**Product**
A self-propelled drilling rig for ground anchors and micropiles.

**Who and why**
- Foundation and tunnelling contractors drill on slopes, in pits and in tunnels, where a large piling rig cannot stand.
- The operator must see the hole while staying clear of turning rods.

**Drilling**
- 11 kNm at the spindle; 65 kN of pull on the rod with the mast braced.
- At least 150 rpm at light torque.
- 500 kg of rods hanging in the head.
- Rods: 3 m long, 76 to 114 mm across. The head's thread is API NC38, with crossovers to rods that have another. Feed travel at least 3.5 m.
- Flushing water passes down the rods.
- Joints tightened by full drilling torque are undone by machine.
- Rods and casings up to 800 kg are lifted by the rig itself.

**Reach**
- Vertical, raked and horizontal holes, and fans of holes to 75 degrees on each side.
- The mast takes up 0.8 m of distance to the ground or face without driving the rig.

**Site and transport**
- Not over 16 t, nor over the 2.55 m road width.
- Mean ground pressure below 90 kPa.
- Climbs 20 degrees; travels at 1.5 km/h or more on the flat.
- Works outdoors in mud, dust and spray.

**Safety and supply**
- Moving parts at the rods guarded to ISO 13854 and ISO 13857.
- Emergency stops within reach around the machine.
- 24 V electrics, as on the contractors' other machines.

**Making and price**
- 60 a year, at a middle price: buyers compare it with established rigs.
- The maker is a steel fabricator with a machine shop. At this number, casting patterns and press tools do not pay. Its lathe cuts no taper threads.
- Wearing parts must be replaceable in a contractor's yard.

---

## What the hole asks of the machine

Two cases size the rig. Braced on the ground, the mast takes 65 kN and 11 kNm. Standing free, it hangs its own weight and 500 kg of rods on the arm that carries it. I set a mass budget of 14 t, or 137 kN.

## Choosing the layout

| Question | Chosen | Rejected, and why |
|---|---|---|
| Ground | Tracks, 400 mm shoes on 2,360 mm: 137 / (2 × 0.4 × 2.36) = 73 kPa | Four tyres with 0.12 m² each: 285 kPa |
| Carrying the mast | Boom with lift, levelling, swing, tilt, slide and roll | Mast hinged to the hull: no sideways fans |
| Feed | Motor and endless chain | Direct cylinder: over 8 m long extended, against a 6.2 m mast |
| Rotation | Two 630 cc motors on one bull gear | One direct motor: about 3 litres, and it stands where the water has to enter |
| Operator | Radio control, with a wired reserve | Cab: mass, and a poor view of the hole |

Front feet move the tipping edge from the idler axis, 1,180 mm ahead of centre, to soles centred at 1,745 mm. Two jacks steady the rear.

## Six joints between hull and mast

Lift, levelling and tilt use cylinders between lugs. Their 80 mm pivot pins run in bronze bushes. With the levelling cylinder stalled, each nose bush carries 356 kN: 356,000 / (80 × 64) = 70 MPa.

Swing needs 180 degrees. One cylinder would stop at its dead centre, so there are two. Each passes its dead centre 35 degrees to its own side, where the other still has a 379 mm lever. A changeover valve then crosses the first one's ports.

The beam slides 950 mm in shimmed bronze guides. A bought twin-worm slewing drive rolls the mast; its worms hold the load.

## Mast, feed and head

The mast is a 250 × 200 × 12.5 tube. The pull acts 385 mm from its middle: 65 × 0.385 = 25 kNm, or 40 MPa, plus 6 MPa direct. The size buys stiffness.

Full torque and pull put about 96 kN in total on the carriage pads. With 88 kN at the chain, 23 kN is left for friction, enough for a coefficient of 0.24 with the mast level; upright, the head's own weight takes part of it. Dry PA6 on steel can exceed that, so the rails need grease and the friction a test. The duplex chain breaks at 280 kN, 280 / 88 = 3.2 times the rated force; its fatigue life has to be worked out, and a stronger chain fitted if it falls short.

In the head, 17-tooth pinions drive a 44-tooth gear of module 6. The spindle has a 45 mm bore for water. A valve puts the motors in parallel for about 100 rpm, or in series for about 200.

## Undoing the rods

A fixed clamp holds the lower rod, and a second clamp turns on a ball ring above it. The turning cylinder is anchored in a boxed wing of the fixed clamp. Its thrust closes inside the clamp unit and stays out of the mast.

Each jaw presses with 225 kN. On a 76 mm rod the teeth touch at an angle that multiplies this by 1.25. Holding 11 kNm needs a grip coefficient of 11 / (2 × 225 × 1.25 × 0.038) = 0.51. Hence hardened, toothed jaws.

## Demand and supply at each axis

| Axis | Needed | Available |
|---|---|---|
| Tracks, both | Climb 47 kN + rolling 14 kN | 2 × 16 / 0.285 = 112 kN |
| Feet, jacks, each | 69 kN, half the rig | 73 kN at the sole; 135 kN |
| Lift, boom level | 212 kNm, estimated | 503 kN × 0.63 m = 317 kNm |
| Levelling, tilt | To be calculated | 143 and 93 kNm |
| Swing | To be calculated | 212 kN × 0.379 = 80 kNm; rated 78 |
| Slide, free mast | Weight 45 + pull 35 = 80 kN | 196 kN pushing, 100 kN pulling |
| Roll | 51 kNm, estimated | 48 rated, 56 peak |
| Feed | 65 kN + friction + head's weight | 88 kN |
| Spindle | 11 kNm | 2 × 2.3 × 44/17 = 12 kNm before losses |
| Breakout | 11 kNm | 22 kNm |
| Winch | 7.8 kN | 850 / 0.100 = 8.5 kN on the third layer of rope |

## Materials and processes for 60 a year

| Pieces | Material | Process and what it asks |
|---|---|---|
| Frame, boom, yoke, cradle, clamps | S355 | Laser-cut plate, welded; pivot and eye bosses sit in holes 0.2 mm larger |
| Mast, beam, cross beams | S355 hollow section | Sawn; the cross beams' windows are 3 mm oversize for rolling tolerance |
| Hood, covers, tanks | S355 sheet | Laser-cut, bent or rolled, welded |
| Head case | S355 | Three milled plates, dowelled; no casting pattern |
| Pins | 42CrMo4 | Turned and ground |
| Gears, spindle | 42CrMo4 | Hobbed; turned and milled |
| Pivot bushes, beam guides | Phosphor bronze | Turned or milled; replaceable |
| Carriage pads | PA6 | Milled, with shims for wear |
| Track sprockets | Wear steel, 450 HB | Laser-cut, bolted on |
| Mast's foot pad | Oak | Sawn, counterbored |

Bought: track chains, rollers and drives, cylinders, engine, pumps, valves, slewing drive, bearings, winch and flushing pump. The NC38 pin comes as a finished tool joint, centred by a pilot and welded to the turned adapter, since our lathe cuts no taper thread.

## Power and hoses

A 115 kW diesel drives two 75 cc pumps: 2 × 0.075 × 2,200 = 330 l/min, or up to 280 bar at less flow. Hoses run up the boom through hoops, with slack loops at its foot. A wrapped bundle hangs from the swing head to a coupling on the mast's foot. A drag chain leads on to the head. The roll encoder's lead passes through the ring's middle, so rolling only twists it.

Two 12 V batteries give 24 V. Four stop buttons in series drop two relays and with them the dump valve.

## Guarding the rods

The left wall ends 140 mm below the lowest position of the carriage's arm. The head's guard passes about 135 mm behind the wall's upper arm. ISO 13854 asks 120 mm for an arm. Side openings are at most 29.5 mm square.

The head passes close behind the doors, so each has a clear pane behind its mesh and a safety edge on top. The controller must slow the feed there; the sensor that tells it the head's position isn't in the model yet.

## Building and servicing it

1. Weld and bore the frames; fit running gear, feet and tracks.
2. Lower in engine, pumps, cooler and tanks, then fit the hood.
3. Pin on boom, swing head, yoke and cradle; lay in the beam and screw down its keepers.
4. Build head and clamps on benches, and the mast on trestles.
5. Crane the mast onto the ring, and connect the hoses.

The hood's hose notch is open below, so it lifts off over the hydraulic hoses; the air hose and leads of what it carries are undone first. Doors reach engine and pumps. Pads, guides and jaws unscrew.

## Check against the brief

| Target | Verdict |
|---|---|
| 11 kNm, 65 kN | Not shown: 11.9 kNm before losses is only 8% over, and pad friction may outgrow the feed's spare 23 kN. Head losses and gear tooth stress have to be worked out, with larger motors or harder teeth if they fall short |
| 150 rpm | Flow met: 330 / 0.63 × 17/44 = 202 in series; whether the motors may run at the 388 rpm that 150 asks must be checked with their maker |
| 500 kg string | Lift met by estimate, 212 of 317 kNm; roll exceeds its rating; the loads on levelling, tilt and swing are still to be calculated |
| 3 m rods, 3.5 m feed | Met: 4.0 m travel, 3.7 m clear above the clamps |
| 76 to 114 mm, NC38 | Partly met: jaws close to 57 mm and open past 185 mm; the crossovers to other threads are not drawn yet and must be bought finished |
| Undo joints | Torque met; jaw grip to be tested |
| Lift 800 kg | Winch force met: 8.5 kN; stability to be tested |
| Hole directions | Joint ranges cover them, with 90 degrees of roll each way; clearances to be tested |
| Take up 0.8 m | Met: 950 mm; missed with swing past 60 and tilt past 70 degrees together, where about 700 mm is left; is that enough for the buyer? |
| 16 t | 14 t budget; to be weighed |
| 2.55 m width | Met: 2,324 mm over the stop button and door bolts |
| 90 kPa | Met as a mean: 73 kPa |
| 20 degrees | Drive force met; grip and stability to be tested |
| 1.5 km/h | Not shown: 1.5 km/h asks 14 rpm of the sprockets, the intended 2.2 km/h 20 rpm; the drives' displacement must be set against the pumps' flow |
| Guarding | Partly missed: the wall distances hold, but the clamps below the cage and the rods above it are open; door edges to be tested. A hinged mesh cover round the clamps and a taller cage, both interlocked, must close them; how the carriage's arm and new rods pass has to be worked out |
| Emergency stops | Missed at the rear: the four buttons are on the hood's front, at the display and on both sides of the cage. Two more must go on the hood's back, near its corners |
| 24 V | Met: two 12 V batteries in series |
| View of the hole | Met: radio control lets the operator choose where to stand |
| Flushing water | Met: a swivel feeds it through the spindle, 35 mm at the narrowest |
| Wearing parts | Partly met: pads, guides, jaws and track sprockets unscrew; the mast's rails are welded on. Screwed-on steel caps must take their wear, with the pads milled to clear them; the screws' hold against the pads' drag has to be worked out |
| Mud and spray | Seals and covers fitted; to be tested |
| Middle price | Not costed; a priced parts list must be compared with established rigs |

The trade-offs, accepted except where I name a change:

- Full torque at 100 rpm would take all 115 kW at the spindle. After losses, full torque comes only at lower speed.
- The controller limits a free mast to 35 kN. The boom then reaches an estimated 305 MPa against 345 at yield. The usual margin of 1.5 allows 345 / 1.5 = 230 MPa, so the limit must come down or the boom's sides grow thicker and heavier, either way with the added guards and the larger slewing drive counted in.
- Roll is asked for an estimated 51 kNm in its worst pose, over its rating but under its peak. A larger slewing drive, rated above that with the added guards on the mast and a margin for the estimate's error, must replace it; it costs mass.
- Some combinations of joints would bring the mast onto the hood; the controller must stop them, and needs position sensors on the other joints, as only roll has one.
- The winch hook has no stowage, and meets the feed sprocket when the mast rolls past 52 degrees to one side. An eye on the mast must hold it, rope taut, before the mast rolls.
- The head has no oil cooler and relies on the flushing water. Its heat when flushing with air stays open: a heat balance must show whether it needs a cooler.

## Open rods, and a mast too heavy for its ring

The model that follows has none of these changes yet. The guards, rear buttons, sensors, boom, slewing drive and hook's eye hold up its release for safety's sake, the rails' caps, the crossovers, the open sums and the buyer's answer on the 700 mm because of the brief's demands.

design.py (build123d, millimetres) builds the pieces and their assembly, and ends with product, the parts list, where each made piece names the folder of its shop programs. Part 1 of 8:

FILE: design.py
"""Tracked anchor and micropile drilling rig. It faces -y; its left side is +x."""

import functools
import itertools
import math

from build123d import *


# Stock plate, and the gaps round turned pieces and rolled sections that are welded into cut holes
T3, T5, T6, T8, T10, T13, T16, T19, T25, T32, T51, T102 = 3.04, 4.76, 6.35, 7.94, 9.53, 12.7, 15.88, 19.05, 25.4, 31.75, 50.8, 101.6
WELD_GAP, SECTION_GAP = 0.2, 3
PITCH = {3: 0.5, 5: 0.8, 6: 1, 8: 1.25, 10: 1.5, 12: 1.75, 16: 2, 18: 1.5, 20: 2.5}  # M18 is the fine thread of DIN 910 plugs
CLEAR = {3: 3.4, 5: 5.5, 6: 6.6, 8: 9, 10: 11, 12: 13.5, 16: 17.5, 20: 22}
SMALL_DOWEL, LARGE_DOWEL, DOWEL_OVER = (12, 30), (16, 40), 0.015  # m6
SMALL_SEAT, LARGE_SEAT, CASE_SEAT = 11.98, 15.98, 10  # the holes that dowels are pressed into
LARGE_SLIP, CASE_SLIP, NOSE_ZONE, CASE_ZONE = 16.03, 10.03, 0.02, 0.025  # the blind holes that slip over them, and the position tolerances of both

# Tracks
HALF_WIDTH, SHOE, TRACK_X = 1125, 400, 925
AXLE_Y, AXLE_Z = 1180, 365
LINKS, CHAIN_R, RAIL_R, BUSH_D, SPROCKET_TEETH, SPROCKET_R = 42, 285, 240, 46, 23, 300
TRACK_IN, TRACK_OUT, TRACK_TOP = 760, 1090, 500
TRACK_ROOM = (TRACK_OUT - TRACK_IN) / 2 - T19
ROLLERS, ROLLER_Z, CARRIER_Y = [-760 + 288 * k for k in range(6)], 200, 100
ROLLER_RAIL, ROLLER_COLLAR, COLLAR_BOLTS = (55, 25), (132, -27, 40), (224, 90)  # the rollers bear up against two rails
CARRIER_D = 76
CARRIER_Z = AXLE_Z + RAIL_R - CARRIER_D / 2 - 0.2
ANCHOR_Y = -300  # seat of the recoil spring
MOTOR_PCD, HUB_PCD, HUB_BOLTS = 290, 335, 8
DRIVE_TUBE, DRIVE_DEPTH, DRIVE_DISC = (406.4, 12.5), 140, 430  # the box round each travel motor
LASHINGS, LASHING_Z, LASHING_BAR, HATCH_Y, HATCH_Z, TRACK_PLUG = (-1030, 540), 260, 22, -520, 380, (-160, 390)
LASHING_AXIS = LASHING_BAR / 2 + 0.2

# Front feet
FOOT_X, FOOT_PIVOT, FOOT_HORN, FOOT_BASE = 645, (-1250, 430), (-1130, 760), (-400, 640)
FOOT_TUBE, FOOT_TUBE_D, FOOT_SPAN, FOOT_SLOPE = (-1745, 112.2), 152.4, (530, 1055), 30
SOLE, SOLE_Z = (-1870, -1620), 20
FORK_GAP = 28
FORK = FORK_GAP / 2 + T19
FOOT_BUSH, FOOT_BOSS, FOOT_PCD, BASE_BUSH, BASE_PRESS = (90, 100, 80), 140, 124, (50, 58, 25), 0.06
FOOT_GAP, TONGUE, TONGUE_NOSE, TONGUE_LAND = FOOT_BUSH[2] + 2, 3 * T25, 112, 20
FOOT_FORK, FOOT_BELLY = FOOT_GAP / 2 + T19, ((-1630, SOLE_Z + T16), (-1205, 360))

# Main frame
CROSS_BEAMS, CROSS_Z, TIE, STUB = (245, 725), 370, (-620, 280), (-960, 370)
OUTRIGGERS, DECK_Z, REAR_BEAMS, FLOOR_Z = (420, 1425), 830, (1600, 1800, 2150), 620
OUTRIGGER = (120, 40, 6)  # flat, to leave 60 over the tracks
DECK, FLOOR = DECK_Z + T8, FLOOR_Z + T25
JACK, JACK_STROKE, JACK_OUT, JACK_GUIDE = (980, 1700), 600, 230, 140  # the pads reach 220 below the tracks
REST_TOP, REST_COLLAR, REST_BOLT, REST_SLEEVE = 2600, 1600, 1730, 24

# Power pack and covers
HOOD_Y, HOOD_IN = 1505, 1120
HOOD_ROOF = [(HOOD_Y, 1740), (HOOD_Y, 1862), (2370, 1815), (2400, 1600)]
HOOD_HEEL = (2495, FLOOR)
DOOR_SCREWS = [(1665, 690), (1665, 1230), (1665, 1765), (2300, 1735), (2375, 1230), (2400, 770)]
VENT_X, VENT_SCREWS = -1040, (890, 1540)
COVER_X = (-520, HALF_WIDTH)
COVER_ROOF = [(300, 1350), (300, 1445), (800, 1600), (1345, 1600)]
COVER_SCREWS = [(x, y) for x in (COVER_X[0] - 28, COVER_X[1] - T3 - 28) for y in (520, 1280)]
HOOD_SCREWS = [(x * (HOOD_IN - 28), y) for x in (-1, 1) for y in (1900, 2300)]
GAUGES = [(735 + 86 * k, z) for k in range(5) for z in (1290, 1185)]
REEL, BEACON, LAMP = (930, 965), (-1010, 140), (-290, 230)
STOP_AT, ISOLATOR_AT, DISPLAY_AT = (-910, 1400), (-910, 930), (620, 1270)
FUSE_AT, GLANDS, HOSE_WAY = (-720, 930), range(-100, 101, 40), (145, 850, 875, 1075)
REAR_DOORS, REAR_WAY, BELT_HATCH, BELT_WAY, HATCH_LAP = [(-390, 480), (530, 480)], (800, 720), (-680, 1250), (240, 500), 20
DISPLAY_STOP = (860, 1300)
TANKS, TANK_Y, TANK = (-135, 630), 1010, (680, 600, 560)  # fuel and oil
TANK_BOLTS, FILTER_SCREWS, OIL_PORTS = (540, 650), [(-65, 0), (65, 0)], ((170, 120, 101.6), (-230, 175, 34))
DRAIN, SIGHT_GLASS, TANK_BAFFLE, MANHOLE, MANHOLE_D, MANHOLE_RIM, GASKET = (-210, 90), (200, 470), 70, (-50, 330), 200, 280, 1.7
TANK_HATCH_SCREWS, SERVICE_AT, SERVICE_WAY = [(-118, 0), (118, 0)], (860, 1015), (860, 220)
SERVICE_SCREWS = [(SERVICE_AT[0] + a * (SERVICE_WAY[0] / 2 + 22), SERVICE_AT[1] + b * 85) for a in (1, -1) for b in (1, -1)]
ENGINE, PUMP_X, COOLER, BATTERY = (-150, 2060), 400, (-830, 2060), (560, 1640)
MOUNT, CORE, HEADER_X, BAFFLE_X = (100, 50), (590, 1060), 80, -853
AIR_CLEANER, AIR_STUDS, AIR_OUTLET = (-790, 1690), (-170, 0), 170
VALVES, BOX, WATER_PUMP, OILER, WATER_VALVE = (0, 560), (830, 570), (-850, 560), (-690, 130), (-850, -90)
DECK_BANK, MAST_BANK = (15, 48), (9, 60)  # sections and their pitch
BOARD, BOARD_HOLES = (110, 80), (100, 70)

# Pivots: the inner link runs between two cheeks
LINK, CHEEK = 170, 174
PIVOT_PIN, PIVOT_BOSS, BUSH_SEAT, EYE_PIN, EYE_BOSS, SMALL_PIN = 80, 140, 100, 70, 120, 50
BOSS_LENGTH, BOSS_PROUD, PIN_PLAY, BUSH_PRESS = 40, 8, 0.2, 0.09
PIVOT_LENGTH, GREASE_AT, ROD_END = 70, 28, (72, 2, 40, 84)
CAP_BOLTS, PIVOT_LOCK, EYE_LOCK = (-18, 18), (PIVOT_PIN + PIVOT_BOSS) / 4, (EYE_PIN + EYE_BOSS) / 4  # a dowel in each cap keeps its pin from turning
INNER_END, OUTER_END = LINK + BOSS_PROUD, CHEEK + T25 + BOSS_PROUD
FLANGE_PCD = 84

# Boom: y runs back from its nose to its foot
BOOM_FOOT, BOOM_LENGTH, BOOM_ANGLE = (-130, 1050), 1500, 53
BOOM_TOP, BOOM_FLOOR, BOOM_BOX = 20, -220, (-1290, -200)
LIFT_BASE, LIFT_EYE, LEVEL_BASE = (-230, 420), (-1120, -300), (220, 240)
HOOP_AT, BOOM_HOOP, HOSE_X = (-700, -80), (290, 150, 50), 340

# Swing head, yoke, cradle and beam: y runs up the beam from the boom's nose, z toward the mast
HEAD_ANGLE, HEAD_DECK, HEAD_FLOOR = 60, 200, 0
LEVEL_EYE = (475, 300)
POST_Y, POST_D, POST_SEAT, HOUSING_D, HOUSING = -330, 230, 250, 300, (-50, 339)
POST_PLAY, POST_PCD, POST_BUSH, HOUSING_BORE = 0.25, 160, 72, HOUSING_D - 2 * T25  # drawn cylinder tube
YOKE_DRUM, YOKE_WEBS, YOKE_TOP = (355.6, 16), (-484, -165), 585
EAR_R, EAR_ANGLE, EAR_LOW, EAR_HIGH = 380, 62, 236, 345
TRUNNION, BRIDGE_Z, RAM_Z = (410, 470), 381, (EAR_LOW + T25 + EAR_HIGH) / 2
TRUNNION_BUSH, TRUNNION_SEAT, TRUNNION_PCD, TRUNNION_R, TRUNNION_SLOT = (70, 75, 50), 100, 140, 160, -25  # the slot lies across the cylinder's thrust
DOUBLER_R, TRUNNION_FLANGE, SPINE, PROW_Y = TRUNNION_R - 20, 20, (338, 585), 220
CHANGEOVER, CHANGEOVER_SCREWS, HOSE_GUIDE_Y = (260, 110), [(0, -40), (0, 40)], 1320
TILT_PIN, TILT_BASE, TILT_EYE = (-470, 760), (60, 530), (1450, 640)
CRADLE_TOP, CRADLE_FLOOR = 886, 740
GUIDES, GUIDE_LENGTH, GUIDE_X, GUIDE_SIDES = (-215, 270, 1085), 470, 214, (-48, 22)
GUIDE_LINER, GUIDE_KEEPER, GUIDE_SHIM = 37, 22, 1.9  # both shims are picked to suit the welded beam, and thinned as the bronze wears
GUIDE_HEIGHT, GUIDE_GREASE = GUIDE_LINER + GUIDE_KEEPER + 2 * GUIDE_SHIM, (-36, 0)
GUIDE_SCREWS = range(-200, 201, 80)
SLIDE_BASE, SLIDE_EYE = (50, 820), (2100, 820)
BEAM, BEAM_W, BEAM_H, BEAM_FLANGE, BEAM_Z = (-655, 2230), 300, 150, 380, 926
BEAM_TOP = BEAM_Z + T19 + BEAM_H
BLOCKS, BLOCK_Y, BLOCK_Z = (-510, 370), -270, 70
PROP_Y, PROP_LEAN, PROP_TOP = -275, 12, 640

# Mast: y runs up from its foot, z toward the drill line
MAST_FOOT, MAST_ANGLE = (-3969, 1432), 54.5
MAST, MAST_W, MAST_H, MAST_FACE = (560, 5850), 250, 200, 80
MAST_BACK, MAST_SIDE = MAST_FACE - MAST_H, MAST_W / 2 + T19
RAIL_X, RAIL_W, RAIL_H, RAIL_START = 115, 80, 20, 705
RING_Y, RING_Z, RING_HEIGHT, RING_PCD, RING_BORE = 4050, -470, 130, 500, 440
RING_PLATE, RING_PLATE_D, RING_PILOT, RING_WAY, PEDESTAL_X = 28, 570, RING_BORE - 0.2, 150, 98
RING_ANGLES = (9, 26, 43, 80)  # in each quarter; the gap leaves room for a socket beside the welds of pedestal and saddle
FEED_PITCH, FEED_TEETH, FEED_LINKS, FEED_ROWS, FEED_Z, FEED_IDLER = 38.1, 14, 145, 48.4, 20, 440  # ISO 606 24B-2
ROLLER_D, ROLLER_SEAT, FEED_HUB, FEED_JOURNAL, FEED_PCD = 25.4, 26, 54.5, 55, 170
GEARBOX_BOLTS = (176, 12)  # M16: their grip holds 17 kNm, twice the gearbox's peak
CHAIN_PIN, CHAIN_PLATES = 14.63, (11.4, 37, 50)
TAKE_UP, TAKE_UP_X, TAKE_UP_LUG, IDLER_PIN = (25, 15), MAST_SIDE + 36, FEED_IDLER - 135, 80  # a spanner clears the lug's weld
FEED_R, FEED_DRIVE = FEED_PITCH / 2 / math.sin(math.pi / FEED_TEETH), FEED_IDLER + FEED_LINKS * FEED_PITCH
WINCH, WINCH_FOOT, DRUM_R, SHEAVE, SHEAVE_R, ROPE_X, ROPE_D = (5880, -110), 18, 84, (6110, 170), 64, -300, 8  # the sheave stands out so that a hanging rod clears the carriage
ROPE_ROOM, ROPE_GROOVE, SHEAVE_BEARING, SHEAVE_SPACER = 44, (4.25, 12, 22.5), (50, 90, 23), 2.28  # the rope runs under 3 degrees aslant
SHEAVE_SEAT, SHEAVE_JOURNAL = SHEAVE_BEARING[1] - 0.025, SHEAVE_BEARING[0] - 0.02  # N7 and g6
TRAY_X, TRAY_Z, BULKHEAD_Y, DRAG_CHAIN = (205, 660), -10, 2680, (465, 3060)
TRAY_ARMS = (BULKHEAD_Y, 3200, 4680)
DRAG_BOLTS = [(x, y) for x in (-90, 90) for y in (32, 82)]
LIFTING_EDGE, LIFTING_X, SHEAVE_ARM, SHEAVE_TUBE = ((3690, -318), (3490, 0)), -385, (6080, -115), (80, 80, 8)
PORT_D, PORT_Z, WORM_X = 44, 45, 355
MAST_VALVES, MODULE_AT, PORTS = (4960, -110), (4400, -150), range(255, 640, 75)
WINCH_GUARD, CROWN_HOOP, GUARD_BARS = (660, 290, 50), (660, 350, 50), [(5922, -35), (5880, -185)]
FEED_LINES, FEED_LINE_Z, PIPE_CLAMPS = range(225, 300, 24), 12, (3240, 4270)
COUPLING, HANGER = (30, 1230, -140), (165, 20, -250)  # from the back of the foot; both stay above its pad, and the bundle reaches the coupling with the mast rolled
CAGE_X, CAGE, CAGE_RAIL, DOOR_W = 440, (696, 1215), 45, 405
HINGE, LEFT_STRUT = (CAGE_X - T6 - CAGE_RAIL / 2, 555), 944  # the left wall is the lower one: the head's guard stops 140 above it (ISO 13854: 120 for an arm)
DOOR, CAGE_RAIL_Z, CAGE_ARM_Z, HUB_Y, MESH, MESH_Z, SAFETY_EDGE = (703, 1690), 510, 415, 1731, 50, 5, 40
SIDE_MESH, SIDE_OPENING, MESH_START = 36, 29.5, (772, 228)  # ISO 13857: openings to 30 need 120 to what moves
SHAFT_END = CAGE[0] - T13 / 2 - 1
DOOR_SET = 0.9  # the shaft lies against one wall of the stile
CAGE_SCREWS = [(y, -20) for y in (770, 880, 1150)]
UNDER_PADS = 22  # what stands beside the rails stays under the carriage's bolts
RIGHT_STOP, LEFT_STOP = (375, 66), (760, 135)  # on the strut and outside the wall, both over 120 from the carriage
FOOT_BOLTS = [(x, z) for x in (-124, 124) for z in (-97, 67)]
FACE_BOLTS, FOOT_RIB_X = [(x, y) for x in (-108, 108) for y in (135, 185)], 60

# Carriage and rotary head, the inside
DRILL_LINE, CARRIAGE_Z, CASE_Y = 365, 125, 4650
PADS, PAD_LENGTH, PAD_SCREW_X, PAD_SCREWS = (4560, 5205), 150, 180, (-48, 0, 48)
PAD_HIGH, PAD_LINER, PAD_SHIM = 44, 20, 1.52  # the shim goes between the pad and the liner to take up wear
PAD_LOW, SPEED_VALVE, BLOCK_SCREWS = CARRIAGE_Z - PAD_HIGH - PAD_SHIM - PAD_LINER, (610, 5130), [(-85, 0), (85, 0)]
PAD_LIP, PAD_INSIDE, PAD_OUTSIDE, PAD_SLEEVE = -95, -50, 22, 30
ANCHOR, ANCHOR_GROOVE, ANCHOR_PINS = (73, 3 * FEED_PITCH + 40, 61), (24, 33.5), (117, 120)
GUARD_X, GUARD_Y, GUARD_HIGH = (430, 795), (4865, 5610), 130  # it passes 135 behind the arm of the cage's wall
ANCHOR_AT, ANCHOR_REACH, ANCHOR_HOLE = FEED_IDLER + sum(ANCHOR_PINS) / 2 * FEED_PITCH, 16, 14.7
MODULE, BULL_TEETH, PINION_TEETH, BACKLASH = 6, 44, 17, 0.3
PINION_AT = MODULE * (BULL_TEETH + PINION_TEETH) / 2 * math.sqrt(0.5)
CASE_LID, CASE_RING = 50, 101
CASE_HALF, CASE_FOOT, CASE_TOP, CASE_BOLT_X = 215, DRILL_LINE - CARRIAGE_Z - T25, 2 * CASE_LID + CASE_RING, 174
CASE_SCREWS = [(0, -154), (0, 202)] + [(s * x, y) for s in (-1, 1) for x, y in ((120, -96), (170, 22), (198, 198))]
CASE_DOWELS, CASE_CORE, CASE_THREAD = [(-65, -139.5), (65, -139.5)], 10.3, 24  # the ring is drilled through, and tapped M12 from both faces
PINIONS = [(-PINION_AT, PINION_AT), (PINION_AT, PINION_AT)]
MOTOR_SCREWS, SWIVEL_SCREWS = [(68, 0), (0, 68), (-68, 0), (0, -68)], [(-72, -72), (72, -72)]
JOURNAL, GEAR_SEAT, SPINDLE_BORE, SPINDLE, GEAR, OIL_PLUG = 120, 125, 45, (-40, 245), (60, 145), (0, 160)
MAIN_BEARING, CUP_WIDTH, CUP_DEPTH, SEAL_D, PINION_BEARING = (120, 180, 38), 29, 36, 150, (40, 80, 23)  # 32024 X and 22208 E
CONES = CASE_LID - CUP_DEPTH + MAIN_BEARING[2], CASE_LID + CASE_RING + CUP_DEPTH - MAIN_BEARING[2]
SHIM = 0.91  # picked at assembly for 0.05 of end float
BREATHER, OIL_LEVEL, SEAL_PCD = (0, -120), (140, 55), 204  # the breather stays above the oil, with the mast upright or flat
KEY, KEY_DEPTH, KEY_Z, KEY_SPAN, KEYWAY_R = (32, 18, 80), 11, 105, GEAR_SEAT + 15.2, 0.6  # DIN 6885 A
CUP_SEAT, PINION_SEAT = MAIN_BEARING[1] - 0.06, PINION_BEARING[1] - 0.04  # press fits
JOURNAL_SEAT, GEAR_FIT = JOURNAL + 0.05, GEAR_SEAT - 0.04
PINION_BORE, PINION_SPLINE, PINION_RELIEF, MOTOR_PILOT, DOWEL_DEPTH = 42, (8, 48, 8), 66, 100, 16  # spline ISO 14, 8 x 42 x 48
STEM_THREAD = (60, 2)  # left-hand, so that the drag of the swivel's seals tightens it
SPOOL, SPOOL_D, NOSE_PCD, NOSE_RECESS, DRIVE_FLANGE, DRIVE_PCD, O_RING = 175, 128, 86, 50, (180, 22), 150, (46, 3)
# API NC38 pin (3 1/2 IF): 102 at the shoulder, 101.6 long, taper 1 in 6, four threads an inch, with its relief groove
ROD_PIN, ROD_TAPER, ROD_RELIEF, ADAPTER, ADAPTER_D = (102, 101.6), 1 / 6, (89.1, 25.4), 90, 120.65
TOOL_JOINT, JOINT_PILOT, JOINT_BEVEL = 100, (70, 14), (18, 8)  # centred by its pilot, and butt-welded to the adapter
PIN_TIP = SPINDLE[0] - SPOOL - ADAPTER - TOOL_JOINT - ROD_PIN[1]

# Clamps
CLAMP_Y, CLAMP_ROOM, CLAMP_BORE, CLAMP_SIDE, TURN_RING = 273, 142, 190, 210, 44
CLAMP_HIGH = CLAMP_ROOM + 2 * T19
BREAKER_Y = CLAMP_Y + CLAMP_HIGH + TURN_RING
CLAMP_BASE_Z, CLAMP_BOLTS = 135, [(x, y) for x in (-140, 140) for y in (236, 330, 396)]
CLAMP_BASE = (175, 212, 475)
JAW_OPEN, JAW_W, JAW_BACK, JAW_STROKE, CLAMP_BARREL, BREAKER_BARREL = 110, 110, 95, 80, 200, 140
JAW_TEETH, JAW_RUN, JAW_RISE, JAW_SEAT, JAW_GUIDE = 5, 8, 6, 18, 78
RING_PCDS, RING_HOLES, TURN_RACE, TURN_RING_D = (326, 222), (36, 24), 280, 350  # outer and inner race
OUTER_SCREWS, SUNK_SCREWS = (*range(40, 141, 360 // RING_HOLES[0]), 220, 320), (-10, 0, 10, 170, 180, 190)  # the heads are sunk where the jaws pass
SINK_D, SINK_DEPTH = 20, 12  # for an M12 cap screw, ISO 4762
INNER_SCREWS, INNER_SEAT = range(-60, 241, 360 // RING_HOLES[1]), TURN_RING - 16.5  # all round but for the gate
RAM_SCREWS = [(a, b) for a in (-66, 66) for b in (-66, 66)]
GATE_SCREWS = [(x, z) for x in (-85, 85) for z in (T19 / 2, CLAMP_HIGH - T19 / 2)]
BREAK_EYE, BREAK_BASE, BREAK_EYE_W = (-60, 165), (430, 163), 60
BREAK_Z = T19 + 0.5 + BREAK_EYE_W / 2  # the cylinder lies low, near the plane of the bearing
WING, WING_POST, WING_ROOT, WING_Z = 555, 375, (150, 290), 250  # the holding clamp carries the breakout cylinder, whose thrust so never enters the mast

LIFT, LEVEL, SWING, TILT, SLIDE, ROLL, FEED = (0, 65), (-113, 0), (-90, 90), (0, 90), (-700, 250), (-90, 90), (-3750, 250)
FOOT_TURN, BREAKOUT, DOOR_TURN, HOIST = (-30, 6), (-40, 0), (0, 100), (0, 5000)
FEED_STOPS = PADS[0] - PAD_LENGTH / 2 + FEED[0], PADS[1] + PAD_LENGTH / 2 + FEED[1] + T25

X, Y, Z = Vector(1, 0, 0), Vector(0, 1, 0), Vector(0, 0, 1)
SIDE, FRONT, TOP, CUT = Plane.YZ, Plane.XZ, Plane.XY, Mode.SUBTRACT
SIDES = (1, -1)


# Geometry of the linkages

def polar(r, angle, centre=(0, 0)):
    return centre[0] + r * math.cos(math.radians(angle)), centre[1] + r * math.sin(math.radians(angle))


def bearing_of(a, b):
    return math.degrees(math.atan2(b[1] - a[1], b[0] - a[0]))


def turned_about(point, centre, angle):
    return polar(math.dist(point, centre), bearing_of(centre, point) + angle, centre)


def pitch_circle(d, count, start=0):
    return [polar(d / 2, start + 360 * k / count) for k in range(count)]


def square_of(centre, w, h):
    return [(centre[0] + a * w / 2, centre[1] + b * h / 2) for a in SIDES for b in SIDES]


def yz(place, point):
    p = (place * Pos(0, *point)).position
    return p.Y, p.Z


class Ram:
    """A cylinder from its base pin to its eye, which swings about a pivot through a range."""

    def __init__(self, bore, rod, base, eye, pivot, turn):
        self.bore, self.rod, self.base, self.eye = bore, rod, base, eye
        self.length, self.angle = math.dist(base, eye), bearing_of(base, eye)
        eyes = [turned_about(eye, pivot, a) for a in range(turn[0], turn[1] + 1)] if pivot else [(eye[0] + s, eye[1]) for s in turn]
        lengths = [math.dist(base, e) for e in eyes]
        self.short, self.stroke = min(lengths), max(lengths) - min(lengths)
        self.travel = [min(lengths) - self.length, max(lengths) - self.length]
        self.outside = bore + (20 if bore > 100 else 15)


BOOM = Pos(0, *BOOM_FOOT) * Rot(-BOOM_ANGLE, 0, 0)
NOSE = yz(BOOM, (-BOOM_LENGTH, 0))
HEAD = Pos(0, *NOSE) * Rot(HEAD_ANGLE, 0, 0)
ON_MAST = Pos(0, *MAST_FOOT) * Rot(MAST_ANGLE, 0, 0)
PROP = HEAD * Pos(0, PROP_Y, BEAM_TOP) * Rot(PROP_LEAN, 0, 0)
SHEAVE_TOP = yz(ON_MAST, SHEAVE)
HOOK = (ROPE_X, SHEAVE_TOP[0] - SHEAVE_R, 6220)
EAR = polar(EAR_R, 90 - EAR_ANGLE, (0, POST_Y))
OUTER_RING_SCREWS, SUNK_RING_SCREWS = ([polar(RING_PCDS[0] / 2, a) for a in angles] for angles in (OUTER_SCREWS, SUNK_SCREWS))
INNER_RING_SCREWS = [polar(RING_PCDS[1] / 2, a) for a in INNER_SCREWS]
RING_BOLTS = [polar(RING_PCD / 2, half + s * a) for half in (0, 180) for s in SIDES for a in RING_ANGLES]
TRUNNION_SCREWS, MANHOLE_SCREWS = pitch_circle(TRUNNION_PCD, 6)[1:], pitch_circle((MANHOLE_D + MANHOLE_RIM) / 2, 8)
NOSE_SCREWS, NOSE_DOWELS = pitch_circle(NOSE_PCD, 5, 27), pitch_circle(NOSE_PCD, 5, 63)
DRIVE_SCREWS, DRIVE_DOWELS = pitch_circle(DRIVE_PCD, 4, 30) + pitch_circle(DRIVE_PCD, 4, 60), pitch_circle(DRIVE_PCD, 4)
ROPE_KEEPER = polar(SHEAVE_R + 16, 45, SHEAVE)

LIFT_RAM = Ram(160, 90, LIFT_BASE, yz(BOOM, LIFT_EYE), BOOM_FOOT, LIFT)
LEVEL_RAM = Ram(180, 90, yz(BOOM, LEVEL_BASE), yz(HEAD, LEVEL_EYE), NOSE, LEVEL)
TILT_RAM = Ram(160, 90, TILT_BASE, TILT_EYE, TILT_PIN, TILT)
SLIDE_RAM = Ram(100, 70, SLIDE_BASE, SLIDE_EYE, None, SLIDE)
SWING_RAM = Ram(120, 60, TRUNNION, EAR, (0, POST_Y), SWING)
FOOT_RAM = Ram(80, 45, FOOT_BASE, FOOT_HORN, FOOT_PIVOT, FOOT_TURN)
BREAK_RAM = Ram(90, 45, BREAK_BASE, BREAK_EYE, (0, 0), BREAKOUT)


def beam_top_under(y):
    """Where the beam's top face lies behind that place on the mast, in the mast's frame."""
    a, b = (yz(ON_MAST.inverse() * HEAD, (u, BEAM_TOP)) for u in BEAM)
    return a[1] + (b[1] - a[1]) * (y - a[0]) / (b[0] - a[0])


# Sketches

def face_of(arcs):
    """A face from corners (start, middle, end), with straight lines from each to the next."""
    edges = []
    for (a, m, b), following in zip(arcs, arcs[1:] + arcs[:1]):
        if math.dist(a, b) > 1e-6:
            edges.append(Edge.make_three_point_arc(a, m, b))
        if math.dist(b, following[0]) > 1e-6:
            edges.append(Edge.make_line(b, following[0]))
    return Face(Wire(edges))


def outline(*corners):
    """A polygon; a third number rounds that corner."""
    arcs = []
    for k, (x, y, *radius) in enumerate(corners):
        here, r = Vector(x, y), sum(radius)
        a, b = ((Vector(*c[:2]) - here).normalized() for c in (corners[k - 1], corners[(k + 1) % len(corners)]))
        half = math.radians(a.get_angle(b)) / 2
        points = (here + a * r / math.tan(half), here + (a + b).normalized() * r * (1 / math.sin(half) - 1), here + b * r / math.tan(half)) if r else (here,) * 3
        arcs.append([(p.X, p.Y) for p in points])
    return face_of(arcs)


def around(*circles):
    """The outline that runs anticlockwise round circles (x, y, r); a negative radius is a hollow."""
    normals = [bearing_of(a, b) - math.degrees(math.acos((a[2] - b[2]) / math.dist(a[:2], b[:2]))) for a, b in zip(circles, circles[1:] + circles[:1])]
    arcs = []
    for k, (x, y, r) in enumerate(circles):
        sweep = (normals[k] - normals[k - 1]) % 360 - 360 * (r < 0)
        arcs.append([polar(r, normals[k - 1] + sweep * f, (x, y)) for f in (0, 0.5, 1)])
    return face_of(arcs)


def mirrored(*half):
    """Corners on the +x side, then their mirror images."""
    return [*half, *[(-c[0], *c[1:]) for c in half[::-1] if c[0]]]


def rect(x0, y0, x1, y1, r=0):
    return outline((x0, y0, r), (x1, y0, r), (x1, y1, r), (x0, y1, r))


def centred(centre, w, h, r=0):
    return rect(centre[0] - w / 2, centre[1] - h / 2, centre[0] + w / 2, centre[1] + h / 2, r)


def slot(a, b, width):
    return around((*a, width / 2), (*b, width / 2))


def seated(centre):
    """The middle of a hole for a rolled section, which bears on its upper edge; the play for the section's tolerance lies below and beside it."""
    return centre[0], centre[1] - (SECTION_GAP - WELD_GAP) / 2


def discs(d, *centres):
    return [Pos(*c) * Face(Wire.make_circle(d / 2)) for c in centres or [(0, 0)]]


def folded(t, r, *path):
    """The section of a bent sheet: t thick to the right of the path, inside radius r."""
    ways = [bearing_of(a, b) for a, b in zip(path, path[1:])]
    near, far = [], []
    for point, come, go in zip(path, ways[:1] + ways, ways + ways[-1:]):
        turn = (go - come + 180) % 360 - 180
        radii = (0, 0) if not turn else (r, r + t) if turn > 0 else (r + t, r)
        near.append((*point, radii[0]))
        far.append((*polar(t / math.cos(math.radians(turn / 2)), come + turn / 2 - 90, point), radii[1]))
    return outline(*near, *far[::-1])


def spur(teeth):
    """Involute teeth of 20 degrees; the first points along +x."""
    pitch = MODULE * teeth / 2
    base, tip, root = pitch * math.cos(math.radians(20)), pitch + MODULE, pitch - 1.25 * MODULE
    involute = lambda r: math.degrees(math.tan(a := math.acos(min(base / r, 1))) - a)
    half = lambda r: 90 / teeth - math.degrees(BACKLASH / 4 / pitch) + involute(pitch) - involute(r)
    step, nose = 360 / teeth, 0.25 * MODULE
    land = math.pi * MODULE / 4 + BACKLASH / 4 - MODULE * math.tan(math.radians(20)) - nose / math.cos(math.radians(20))

    def fillet(slope):
        """Radius and angle of a point that the hob's rounded tip leaves."""
        across, down = polar(nose, slope)
        run = MODULE * across / down
        x, y = pitch - MODULE - down, run + across
        return math.hypot(x, y), step / 2 - math.degrees(math.atan2(y, x) - (run - land) / pitch)

    low = fillet(20)[0]
    flank = [(r, half(r)) for r in (low + (tip - low) * (k / 5) ** 1.5 for k in range(6))]
    foot = [fillet(slope) for slope in (90, 70, 55, 42, 32, 25)] + flank[:1]
    edges = []
    for k in range(teeth):
        a = step * k
        edges += [Edge.make_spline([Vector(polar(r, a + s * turned)) for r, turned in curve]) for s in SIDES for curve in (foot, flank)]
        edges.append(Edge.make_three_point_arc(*(polar(tip, a + s * half(tip)) for s in (-1, 0, 1))))
        edges.append(Edge.make_three_point_arc(polar(root, a + foot[0][1]), polar(root, a + step / 2), polar(root, a + step - foot[0][1])))
    return Face(Wire(edges))


def spline_points(count, outside, width, foot, r=0):
    """The corners of straight-sided splines whose flanks start at the radius foot."""
    top = math.sqrt(outside ** 2 - width ** 2) / 2
    corners = (foot, -width / 2), (top, -width / 2, r), (top, width / 2, r), (foot, width / 2)
    return [(*turned_about(c[:2], (0, 0), 360 * k / count), *c[2:]) for k in range(count) for c in corners]


def chain_wheel(teeth, pitch_r, tip_r, seat_r, flank):
    """Teeth between round seats; the first seat lies on +x."""
    arcs = []
    for k in range(teeth):
        a = 360 * k / teeth
        centre = polar(pitch_r, a)
        feet = [polar(seat_r, a + s * (90 + flank), centre) for s in (-1, 1)]
        start = pitch_r * math.cos(math.radians(flank))
        along = math.sqrt(start ** 2 + tip_r ** 2 - math.hypot(*feet[0]) ** 2) - start
        tips = [polar(along, a + s * flank, foot) for s, foot in zip((-1, 1), feet)]
        arcs += [(tips[0],) * 3, (feet[0], polar(pitch_r - seat_r, a), feet[1]), (tips[1],) * 3]
    return face_of(arcs)


# Features, used inside BuildPart

def pad(plane, sketch, start, end, mode=Mode.ADD):
    """Extrudes a sketch on the plane from start to end along the third axis."""
    way = Vector(*map(abs, plane.z_dir))
    faces = sketch if isinstance(sketch, list) else [sketch]
    extrude([Pos(way * start) * (plane * f) for f in faces], end - start, dir=way, mode=mode)


def pierce(plane, sketch):
    pad(plane, sketch, -7000, 7000, CUT)


def turn(*profile, mode=Mode.ADD):
    """Revolves a profile of (diameter, z) about Z."""
    revolve(FRONT * outline(*[(d / 2, z, *r) for d, z, *r in profile]), Axis.Z, mode=mode)


def tapped(d, depth, places):
    """Blind tapped holes; each place points out of its face."""
    core, deep = (d - PITCH[d]) / 2, depth + 3 * PITCH[d]
    section = FRONT * outline((0, 0), (d / 2, 0), (d / 2, -depth), (core, -depth), (core, -deep), (0, -deep - 0.6 * core))
    add([place * Solid.revolve(section, 360, Axis.Z) for place in places], mode=CUT)


def hollow_section(plane, w, h, wall, start, end):
    pad(plane, centred((0, 0), w, h, 2 * wall), start, end)
    pierce(plane, centred((0, 0), w - 2 * wall, h - 2 * wall, wall))


def sleeve(outside, bore, length, lead=1):
    turn((bore + 2 * lead, 0), (outside - 2 * lead, 0), (outside, lead), (outside, length - lead), (outside - 2 * lead, length), (bore + 2 * lead, length), (bore, length - lead), (bore, lead))


# Places

def at(x, y, z, way=Z):
    """A place whose own z points that way."""
    return Pos(x, y, z) * {(1, 0, 0): Rot(0, 90, 0), (-1, 0, 0): Rot(0, -90, 0), (0, 1, 0): Rot(-90, 0, 0), (0, -1, 0): Rot(90, 0, 0), (0, 0, 1): Rot(0, 0, 0), (0, 0, -1): Rot(180, 0, 0)}[tuple(map(round, way))]


def ends(x, *points):
    """Places on both sides at (y, z), pointing outward."""
    return [at(s * x, *p, s * X) for p in points for s in SIDES]


def twin(x, t, y=0, z=0):
    """Places for a pair of plates, t thick, whose inner faces stand x from the middle."""
    return [Pos(x, y, z), Pos(-x - t, y, z)]


def hand(s, x, t):
    """The x at which a plate starts that lies from x to x + t on the side s."""
    return x if s > 0 else -x - t


def flip(s):
    """Half a turn about z for the right side."""
    return Rot(0, 0, 0 if s > 0 else 180)


def on_line(y):
    """A frame on the drill line: z up the mast, y toward it."""
    return ON_MAST * at(0, y, DRILL_LINE, Y)


def upright(ram, end):
    """The place of a cylinder's barrel or rod that lies in the middle plane."""
    return Pos(0, *end) * Rot(ram.angle, 0, 0)


def lying(ram, end, z, s=1):
    """The same for a cylinder whose pins stand along z."""
    return Pos(s * end[0], end[1], z) * Rot(0, 0, s * (ram.angle - 90)) * Rot(0, 90, 0)


# Fasteners and pins

def make_bolt(d, length):  # ISO 4017
    flats, height = {8: (13, 5.3), 10: (16, 6.4), 12: (18, 7.5), 16: (24, 10), 20: (30, 12.5)}[d]
    with BuildPart() as p:
        pad(TOP, outline(*pitch_circle(flats / math.cos(math.pi / 6), 6)), 0, height)
        pad(TOP, discs(d), -length, 0)
    return p.part


def make_cap_screw(d, length):  # ISO 4762
    head, key = {3: (5.5, 2.5), 5: (8.5, 4), 6: (10, 5), 8: (13, 6), 10: (16, 8), 12: (18, 10), 16: (24, 14)}[d]
    with BuildPart() as p:
        turn((0, -length), (d, -length), (d, 0), (head, 0), (head, d), (0, d))
        pad(TOP, outline(*pitch_circle(key / math.cos(math.pi / 6), 6)), 0.45 * d, d, CUT)
    return p.part


def make_washer():  # ISO 7089, M10
    with BuildPart() as p:
        turn((10.5, 0), (20, 0), (20, 2), (10.5, 2))
    return p.part


def make_nut(d):  # ISO 4032
    flats, height = {8: (13, 6.8), 12: (18, 10.8), 16: (24, 14.8), 20: (30, 18)}[d]
    with BuildPart() as p:
        pad(TOP, outline(*pitch_circle(flats / math.cos(math.pi / 6), 6)), 0, height)
        pierce(TOP, discs(d))
    return p.part


def make_lock_nut():  # ISO 7040, M10
    with BuildPart() as p:
        pad(TOP, outline(*pitch_circle(16 / math.cos(math.pi / 6), 6)), 0, 8.4)
        turn((0, 8.4), (15, 8.4), (12.8, 11.4), (0, 11.4))
        pierce(TOP, discs(10))
    return p.part


def nut_plate(d, t):  # welded behind thin sheet
    with BuildPart() as p:
        pad(TOP, discs(3 * d), 0, t)
        pierce(TOP, discs(d))
    return p.part


def make_small_nut_plate():
    return nut_plate(8, T10)


def make_large_nut_plate():
    return nut_plate(10, T13)


def make_grease_nipple():  # DIN 71412 A, M8
    with BuildPart() as p:
        turn((0, -8), (8, -8), (8, 0), (5, 0), (5, 6), (6.5, 8), (6.5, 9), (4, 11), (0, 11))
        pad(TOP, outline(*pitch_circle(9 / math.cos(math.pi / 6), 6)), 0, 3)
    return p.part


def make_oil_plug():  # DIN 910, M18 x 1.5
    with BuildPart() as p:
        turn((0, -18), (18, -18), (18, 0), (23, 0), (23, 4), (0, 4))
        pad(TOP, outline(*pitch_circle(17 / math.cos(math.pi / 6), 6)), 4, 12)
    return p.part


def make_dowel():  # ISO 2338
    with BuildPart() as p:
        turn((0, 0), (8, 0), (10, 1), (10, 29), (8, 30), (0, 30))
    return p.part


def make_hard_dowel(d, length):  # ISO 8734
    with BuildPart() as p:
        turn((0, 0), (d - 2, 0), (d + DOWEL_OVER, 1), (d + DOWEL_OVER, length - 1), (d - 2, length), (0, length))
    return p.part


def through_pin(d, half):
    with BuildPart() as p:
        pad(TOP, discs(d - PIN_PLAY), -half - 0.3, half + 0.3)
        tapped(16, 32, [at(x, 0, s * (half + 0.3), s * Z) for s in SIDES for x in CAP_BOLTS])
    return p.part


def make_pivot_pin():
    return through_pin(PIVOT_PIN, OUTER_END)


def make_long_eye_pin():
    return through_pin(EYE_PIN, OUTER_END)


def make_short_eye_pin():
    return through_pin(EYE_PIN, INNER_END)


def locked_cap(d, lock):
    with BuildPart() as p:
        pad(TOP, discs(d), 0, T13)
        pierce(TOP, discs(CLEAR[16], *[(x, 0) for x in CAP_BOLTS]) + discs(SMALL_DOWEL[0] + 0.5, (0, lock)))
    return p.part


def make_pivot_cap():
    return locked_cap(PIVOT_BOSS, PIVOT_LOCK)


def make_eye_cap():
    return locked_cap(EYE_BOSS, EYE_LOCK)


def make_fork_cap():
    with BuildPart() as p:
        pad(TOP, discs(70), 0, T8)
        pierce(TOP, discs(CLEAR[12]))
    return p.part


def headed_pin(d, fork=FORK):
    grip = 2 * fork + 0.6
    with BuildPart() as p:
        turn((0, -grip), (d - 2, -grip), (d, -grip + 1), (d, 0), (70, 0), (70, 9), (68, 10), (0, 10))
        tapped(12, 22, [at(0, 0, -grip, -Z)])
    return p.part


def make_fork_pin():
    return headed_pin(SMALL_PIN - 0.3)


def make_horn_pin():
    return headed_pin(SMALL_PIN - 0.3, FOOT_FORK)


def make_foot_pin():  # screwed to the arm, so that it turns in the bush, which is greased through it
    d, flange, length = FOOT_BUSH[0] - PIN_PLAY, FOOT_PCD + 24, 2 * FOOT_FORK + 2
    with BuildPart() as p:
        turn((0, -length), (d - 2, -length), (d, -length + 1), (d, 0), (flange, 0), (flange, 11), (flange - 2, 12), (0, 12))
        pierce(TOP, discs(CLEAR[10], *pitch_circle(FOOT_PCD, 3)))
        pad(TOP, discs(8), 0, 12, CUT)
        pad(TOP, discs(8 - PITCH[8]), -FOOT_FORK - 6, 0, CUT)
        pad(SIDE, discs(4, (0, -FOOT_FORK)), 0, d, CUT)
    return p.part


def make_sheave_pin():
    return headed_pin(SHEAVE_JOURNAL)


def flanged_pin(length):
    d = SMALL_PIN - 0.3
    with BuildPart() as p:
        turn((0, -length), (d - 2, -length), (d, -length + 1), (d, 0), (108, 0), (108, 11), (106, 12), (0, 12))
        pierce(TOP, discs(CLEAR[10], *pitch_circle(FLANGE_PCD, 3)))
    return p.part


def make_ear_pin():
    return flanged_pin(EAR_HIGH + T25 - EAR_LOW - 1)


def make_breakout_pin():
    return flanged_pin(CLAMP_HIGH - 1)


def flange_seat(plane, *centres):
    pierce(plane, discs(SMALL_PIN, *centres))
    pierce(plane, discs(10, *[(x + u, y + v) for x, y in centres for u, v in pitch_circle(FLANGE_PCD, 3)]))


def locking_boss(d, pin, length, lock):
    with BuildPart() as p:
        sleeve(d, pin, length)
        pad(TOP, discs(SMALL_SEAT, (0, lock)), length - 18, length, CUT)
    return p.part


def make_eye_boss():
    return locking_boss(EYE_BOSS, EYE_PIN, BOSS_LENGTH, EYE_LOCK)


def make_pivot_boss():
    with BuildPart() as p:
        sleeve(PIVOT_BOSS, BUSH_SEAT, PIVOT_LENGTH)
        pad(FRONT, discs(8, (0, GREASE_AT)), -PIVOT_BOSS, 0, CUT)
    return p.part


def make_pivot_ring():
    return locking_boss(PIVOT_BOSS, PIVOT_PIN, T25 + BOSS_PROUD, PIVOT_LOCK)


def flanged_bush(bore, seat, flange, thick, length, greased_at=None):
    d = seat + BUSH_PRESS
    with BuildPart() as p:
        turn((bore + 2, -length), (d - 2, -length), (d, 1 - length), (d, 0), (flange, 0), (flange, thick), (bore + 2, thick), (bore, thick - 1), (bore, 1 - length))
        if greased_at:
            pad(FRONT, discs(7, (0, greased_at)), -seat, 0, CUT)
    return p.part


def make_pivot_bush():
    return flanged_bush(PIVOT_PIN, BUSH_SEAT, 126, CHEEK - LINK - 0.4, 62, GREASE_AT - PIVOT_LENGTH)


def make_post_bush():
    return flanged_bush(POST_D, POST_SEAT, 272, EAR_HIGH - HOUSING[1] - 0.1, POST_BUSH)


# Cylinders: the barrel runs along +y from its pin, the rod along -y from its eye

def ram_inside(ram, pin):
    """Where the piston's back face stands when it is home, the piston's length, and the gland's end."""
    return (pin + 25, 60, ram.short - pin - 20) if pin else (ram.short - ram.stroke - 470, 50, ram.short - 340)


def barrel(ram, pin, width, clevis=False):
    home, piston, end = ram_inside(ram, pin)
    r = ram.outside / 2
    with BuildPart() as p:
        pad(FRONT, discs(ram.outside), home - 12, end)
        pad(FRONT, discs(ram.outside + 10), end - 50, end - 8)
        if pin:
            web = width if clevis else min(width, 0.8 * ram.bore)
            pad(SIDE, around((0, 0, pin - 6), (home, -pin / 2, 0), (home, pin / 2, 0)), -web / 2, web / 2)
            pad(SIDE, discs(2 * pin - 12), -width / 2, width / 2)
            pierce(SIDE, discs(pin))
        else:
            pad(SIDE, centred((0, 0), 120, ram.outside + 25, 20), -width / 2, width / 2)
            tip = width / 2 + TRUNNION_BUSH[2]
            pad(SIDE, discs(TRUNNION_BUSH[0] - 0.1), -tip, tip)
            pad(SIDE, discs(9), -tip - 11, tip + 11)  # grease nipples
        if pin == EYE_PIN:
            pad(TOP, discs(9), pin - 8, pin + 5)  # grease nipple
        if clevis:
            pad(SIDE, rect(-pin, -pin, home - 12, pin), -FORK_GAP / 2, FORK_GAP / 2, CUT)
        if pin:
            pad(SIDE, centred((home + 110, 0), 110, 60, 5), -r - 42, -r + 8)  # load-holding valve
            pad(FRONT, discs(16, (-r - 6, 0)), home + 110, end - 40)
        else:
            pad(TOP, centred((0, home + 60), 60, 110, 5), r - 8, r + 42)
        pad(FRONT, discs(ram.bore), home - 2, home + piston + ram.stroke + 2, CUT)
        pad(FRONT, discs(ram.rod + 0.2), home + piston, end, CUT)
    return p.part


def piston_rod(ram, pin, width, barrel_pin=SMALL_PIN):
    home, piston, _ = ram_inside(ram, barrel_pin)
    back = home - ram.short
    with BuildPart() as p:
        pad(FRONT, discs(ram.rod), back, -pin - 14 if width < ram.rod else -pin / 2 - 5)
        pad(FRONT, discs(ram.bore - 0.2), back, back + piston)
        pad(SIDE, around((0, 0, pin - 6), (-pin - 16, ram.rod / 2 - 5, 0), (-pin - 16, 5 - ram.rod / 2, 0)), -width / 2, width / 2)
        pierce(SIDE, discs(pin))
    return p.part


def threaded_rod(ram):
    home, piston, _ = ram_inside(ram, EYE_PIN)
    back, (d, _, tip, shoulder) = home - ram.short, ROD_END
    with BuildPart() as p:
        pad(FRONT, discs(ram.rod), back, -shoulder)
        pad(FRONT, discs(ram.bore - 0.2), back, back + piston)
        pad(FRONT, discs(d), -shoulder, -tip - 2)
    return p.part


def make_rod_eye():
    (d, _, tip, shoulder), half = ROD_END, eye_width(INNER_END) / 2
    with BuildPart() as p:
        pad(SIDE, discs(2 * EYE_PIN - 12), -half, half)
        pad(FRONT, discs(110), -shoulder, 0)
        pad(FRONT, discs(9), 0, EYE_PIN + 5)  # grease nipple
        pad(FRONT, discs(d), -shoulder, -tip, CUT)
        pierce(SIDE, discs(EYE_PIN))
    return p.part


def eye_width(end):
    return 2 * (end - BOSS_LENGTH) - 1


def make_lift_barrel():
    return barrel(LIFT_RAM, EYE_PIN, eye_width(OUTER_END))


def make_lift_rod():
    return threaded_rod(LIFT_RAM)


def make_levelling_barrel():
    return barrel(LEVEL_RAM, EYE_PIN, eye_width(INNER_END))


def make_levelling_rod():
    return threaded_rod(LEVEL_RAM)


def make_tilt_barrel():
    return barrel(TILT_RAM, EYE_PIN, eye_width(OUTER_END))


def make_tilt_rod():
    return threaded_rod(TILT_RAM)


def make_slide_barrel():
    return barrel(SLIDE_RAM, EYE_PIN, eye_width(INNER_END))


def make_slide_rod():
    return piston_rod(SLIDE_RAM, SMALL_PIN, FORK_GAP - 1, barrel_pin=EYE_PIN)


def make_swing_barrel():
    return barrel(SWING_RAM, 0, BRIDGE_Z - HEAD_DECK - T25 - 1)


def make_swing_rod():
    return piston_rod(SWING_RAM, SMALL_PIN, EAR_HIGH - EAR_LOW - T25 - 1.6, barrel_pin=0)


def make_foot_barrel():
    return barrel(FOOT_RAM, SMALL_PIN, 2 * FORK, clevis=True)

def make_foot_rod():
    return piston_rod(FOOT_RAM, SMALL_PIN, FOOT_GAP - 1)


def make_breakout_barrel():
    return barrel(BREAK_RAM, SMALL_PIN, FORK_GAP - 1)


def make_breakout_rod():
    return piston_rod(BREAK_RAM, SMALL_PIN, BREAK_EYE_W)


# Tracks

def track_pins():
    """The chain's pins, anticlockwise from the back of the sprocket."""
    half = 2 * AXLE_Y + math.pi * CHAIN_R
    points = []
    for k in range(LINKS // 2):
        s = k * 2 * half / LINKS - math.pi * CHAIN_R / 2
        bend = min(s, 0) + max(s - 2 * AXLE_Y, 0)
        points.append(polar(CHAIN_R, 90 + math.degrees(bend / CHAIN_R), (AXLE_Y - min(max(s, 0), 2 * AXLE_Y), 0)))
    return points + [(-y, -z) for y, z in points]


def make_track():
    pins = track_pins()
    links = [Pos((a[0] + b[0]) / 2, (a[1] + b[1]) / 2) * Rot(0, 0, bearing_of(a, b) + 180) for a, b in zip(pins, pins[1:] + pins[:1])]
    rim = [(link * Pos(u, 38)).position for link in links for u in (70, -70)]
    rail = outline(*[(v.X, v.Y) for v in rim]) - slot((-AXLE_Y, 0), (AXLE_Y, 0), 2 * RAIL_R)
    wrap = (rail & rect(AXLE_Y, -AXLE_Z, 2 * AXLE_Y, AXLE_Z)) - discs(2 * SPROCKET_R + 0.2, (AXLE_Y, 0))[0]
    with BuildPart() as p:
        pad(SIDE, [link * rect(-74, 35, 74, 47) for link in links], -SHOE / 2, SHOE / 2)
        pad(SIDE, [link * outline((-64, 47), (64, 47), (50, AXLE_Z - CHAIN_R), (-50, AXLE_Z - CHAIN_R)) for link in links], 5 - SHOE / 2, SHOE / 2 - 5)
        for s in SIDES:
            pad(SIDE, rail.faces()[0], hand(s, 22, 30), hand(s, 22, 30) + 30)
        pad(SIDE, discs(BUSH_D, *[pin for pin in pins if pin[0] < AXLE_Y - 160]), -22, 22)
        pad(SIDE, wrap.faces()[0], -22, 22)
    return p.part


def make_sprocket():
    with BuildPart() as p:
        pad(TOP, chain_wheel(SPROCKET_TEETH, CHAIN_R, SPROCKET_R, BUSH_D / 2 + 2.5, 28), 0, T25)
        pierce(TOP, discs(290.4) + discs(CLEAR[16], *pitch_circle(HUB_PCD, HUB_BOLTS)))
    return p.part


def make_travel_motor():
    with BuildPart() as p:
        turn((0, -200), (170, -200), (170, -130), (240, -110), (240, 0), (330, 0), (330, 30), (150, 30), (150, 150), (190, 150), (190, 190), (0, 190))
        pad(TOP, centred((0, 0), 130, 110, 8), -245, -200)  # counterbalance valve
        pad(TOP, discs(16, *pitch_circle(MOTOR_PCD, HUB_BOLTS, 22.5)), 0, 30, CUT)
    return p.part


def make_travel_hub():
    seat = TRACK_ROOM - T25 / 2
    with BuildPart() as p:
        turn((150.2, 30.3), (290, 30.3), (290, seat - 30), (380, seat - 30), (380, seat), (290, seat), (290, 280), (260, 295), (0, 295), (0, 190.3), (190.2, 190.3), (190.2, 149.7), (150.2, 149.7))
        pad(TOP, discs(16, *pitch_circle(HUB_PCD, HUB_BOLTS)), seat - 30, seat, CUT)
        pad(TOP, discs(18, *pitch_circle(220, 10)), 295, 303)
    return p.part
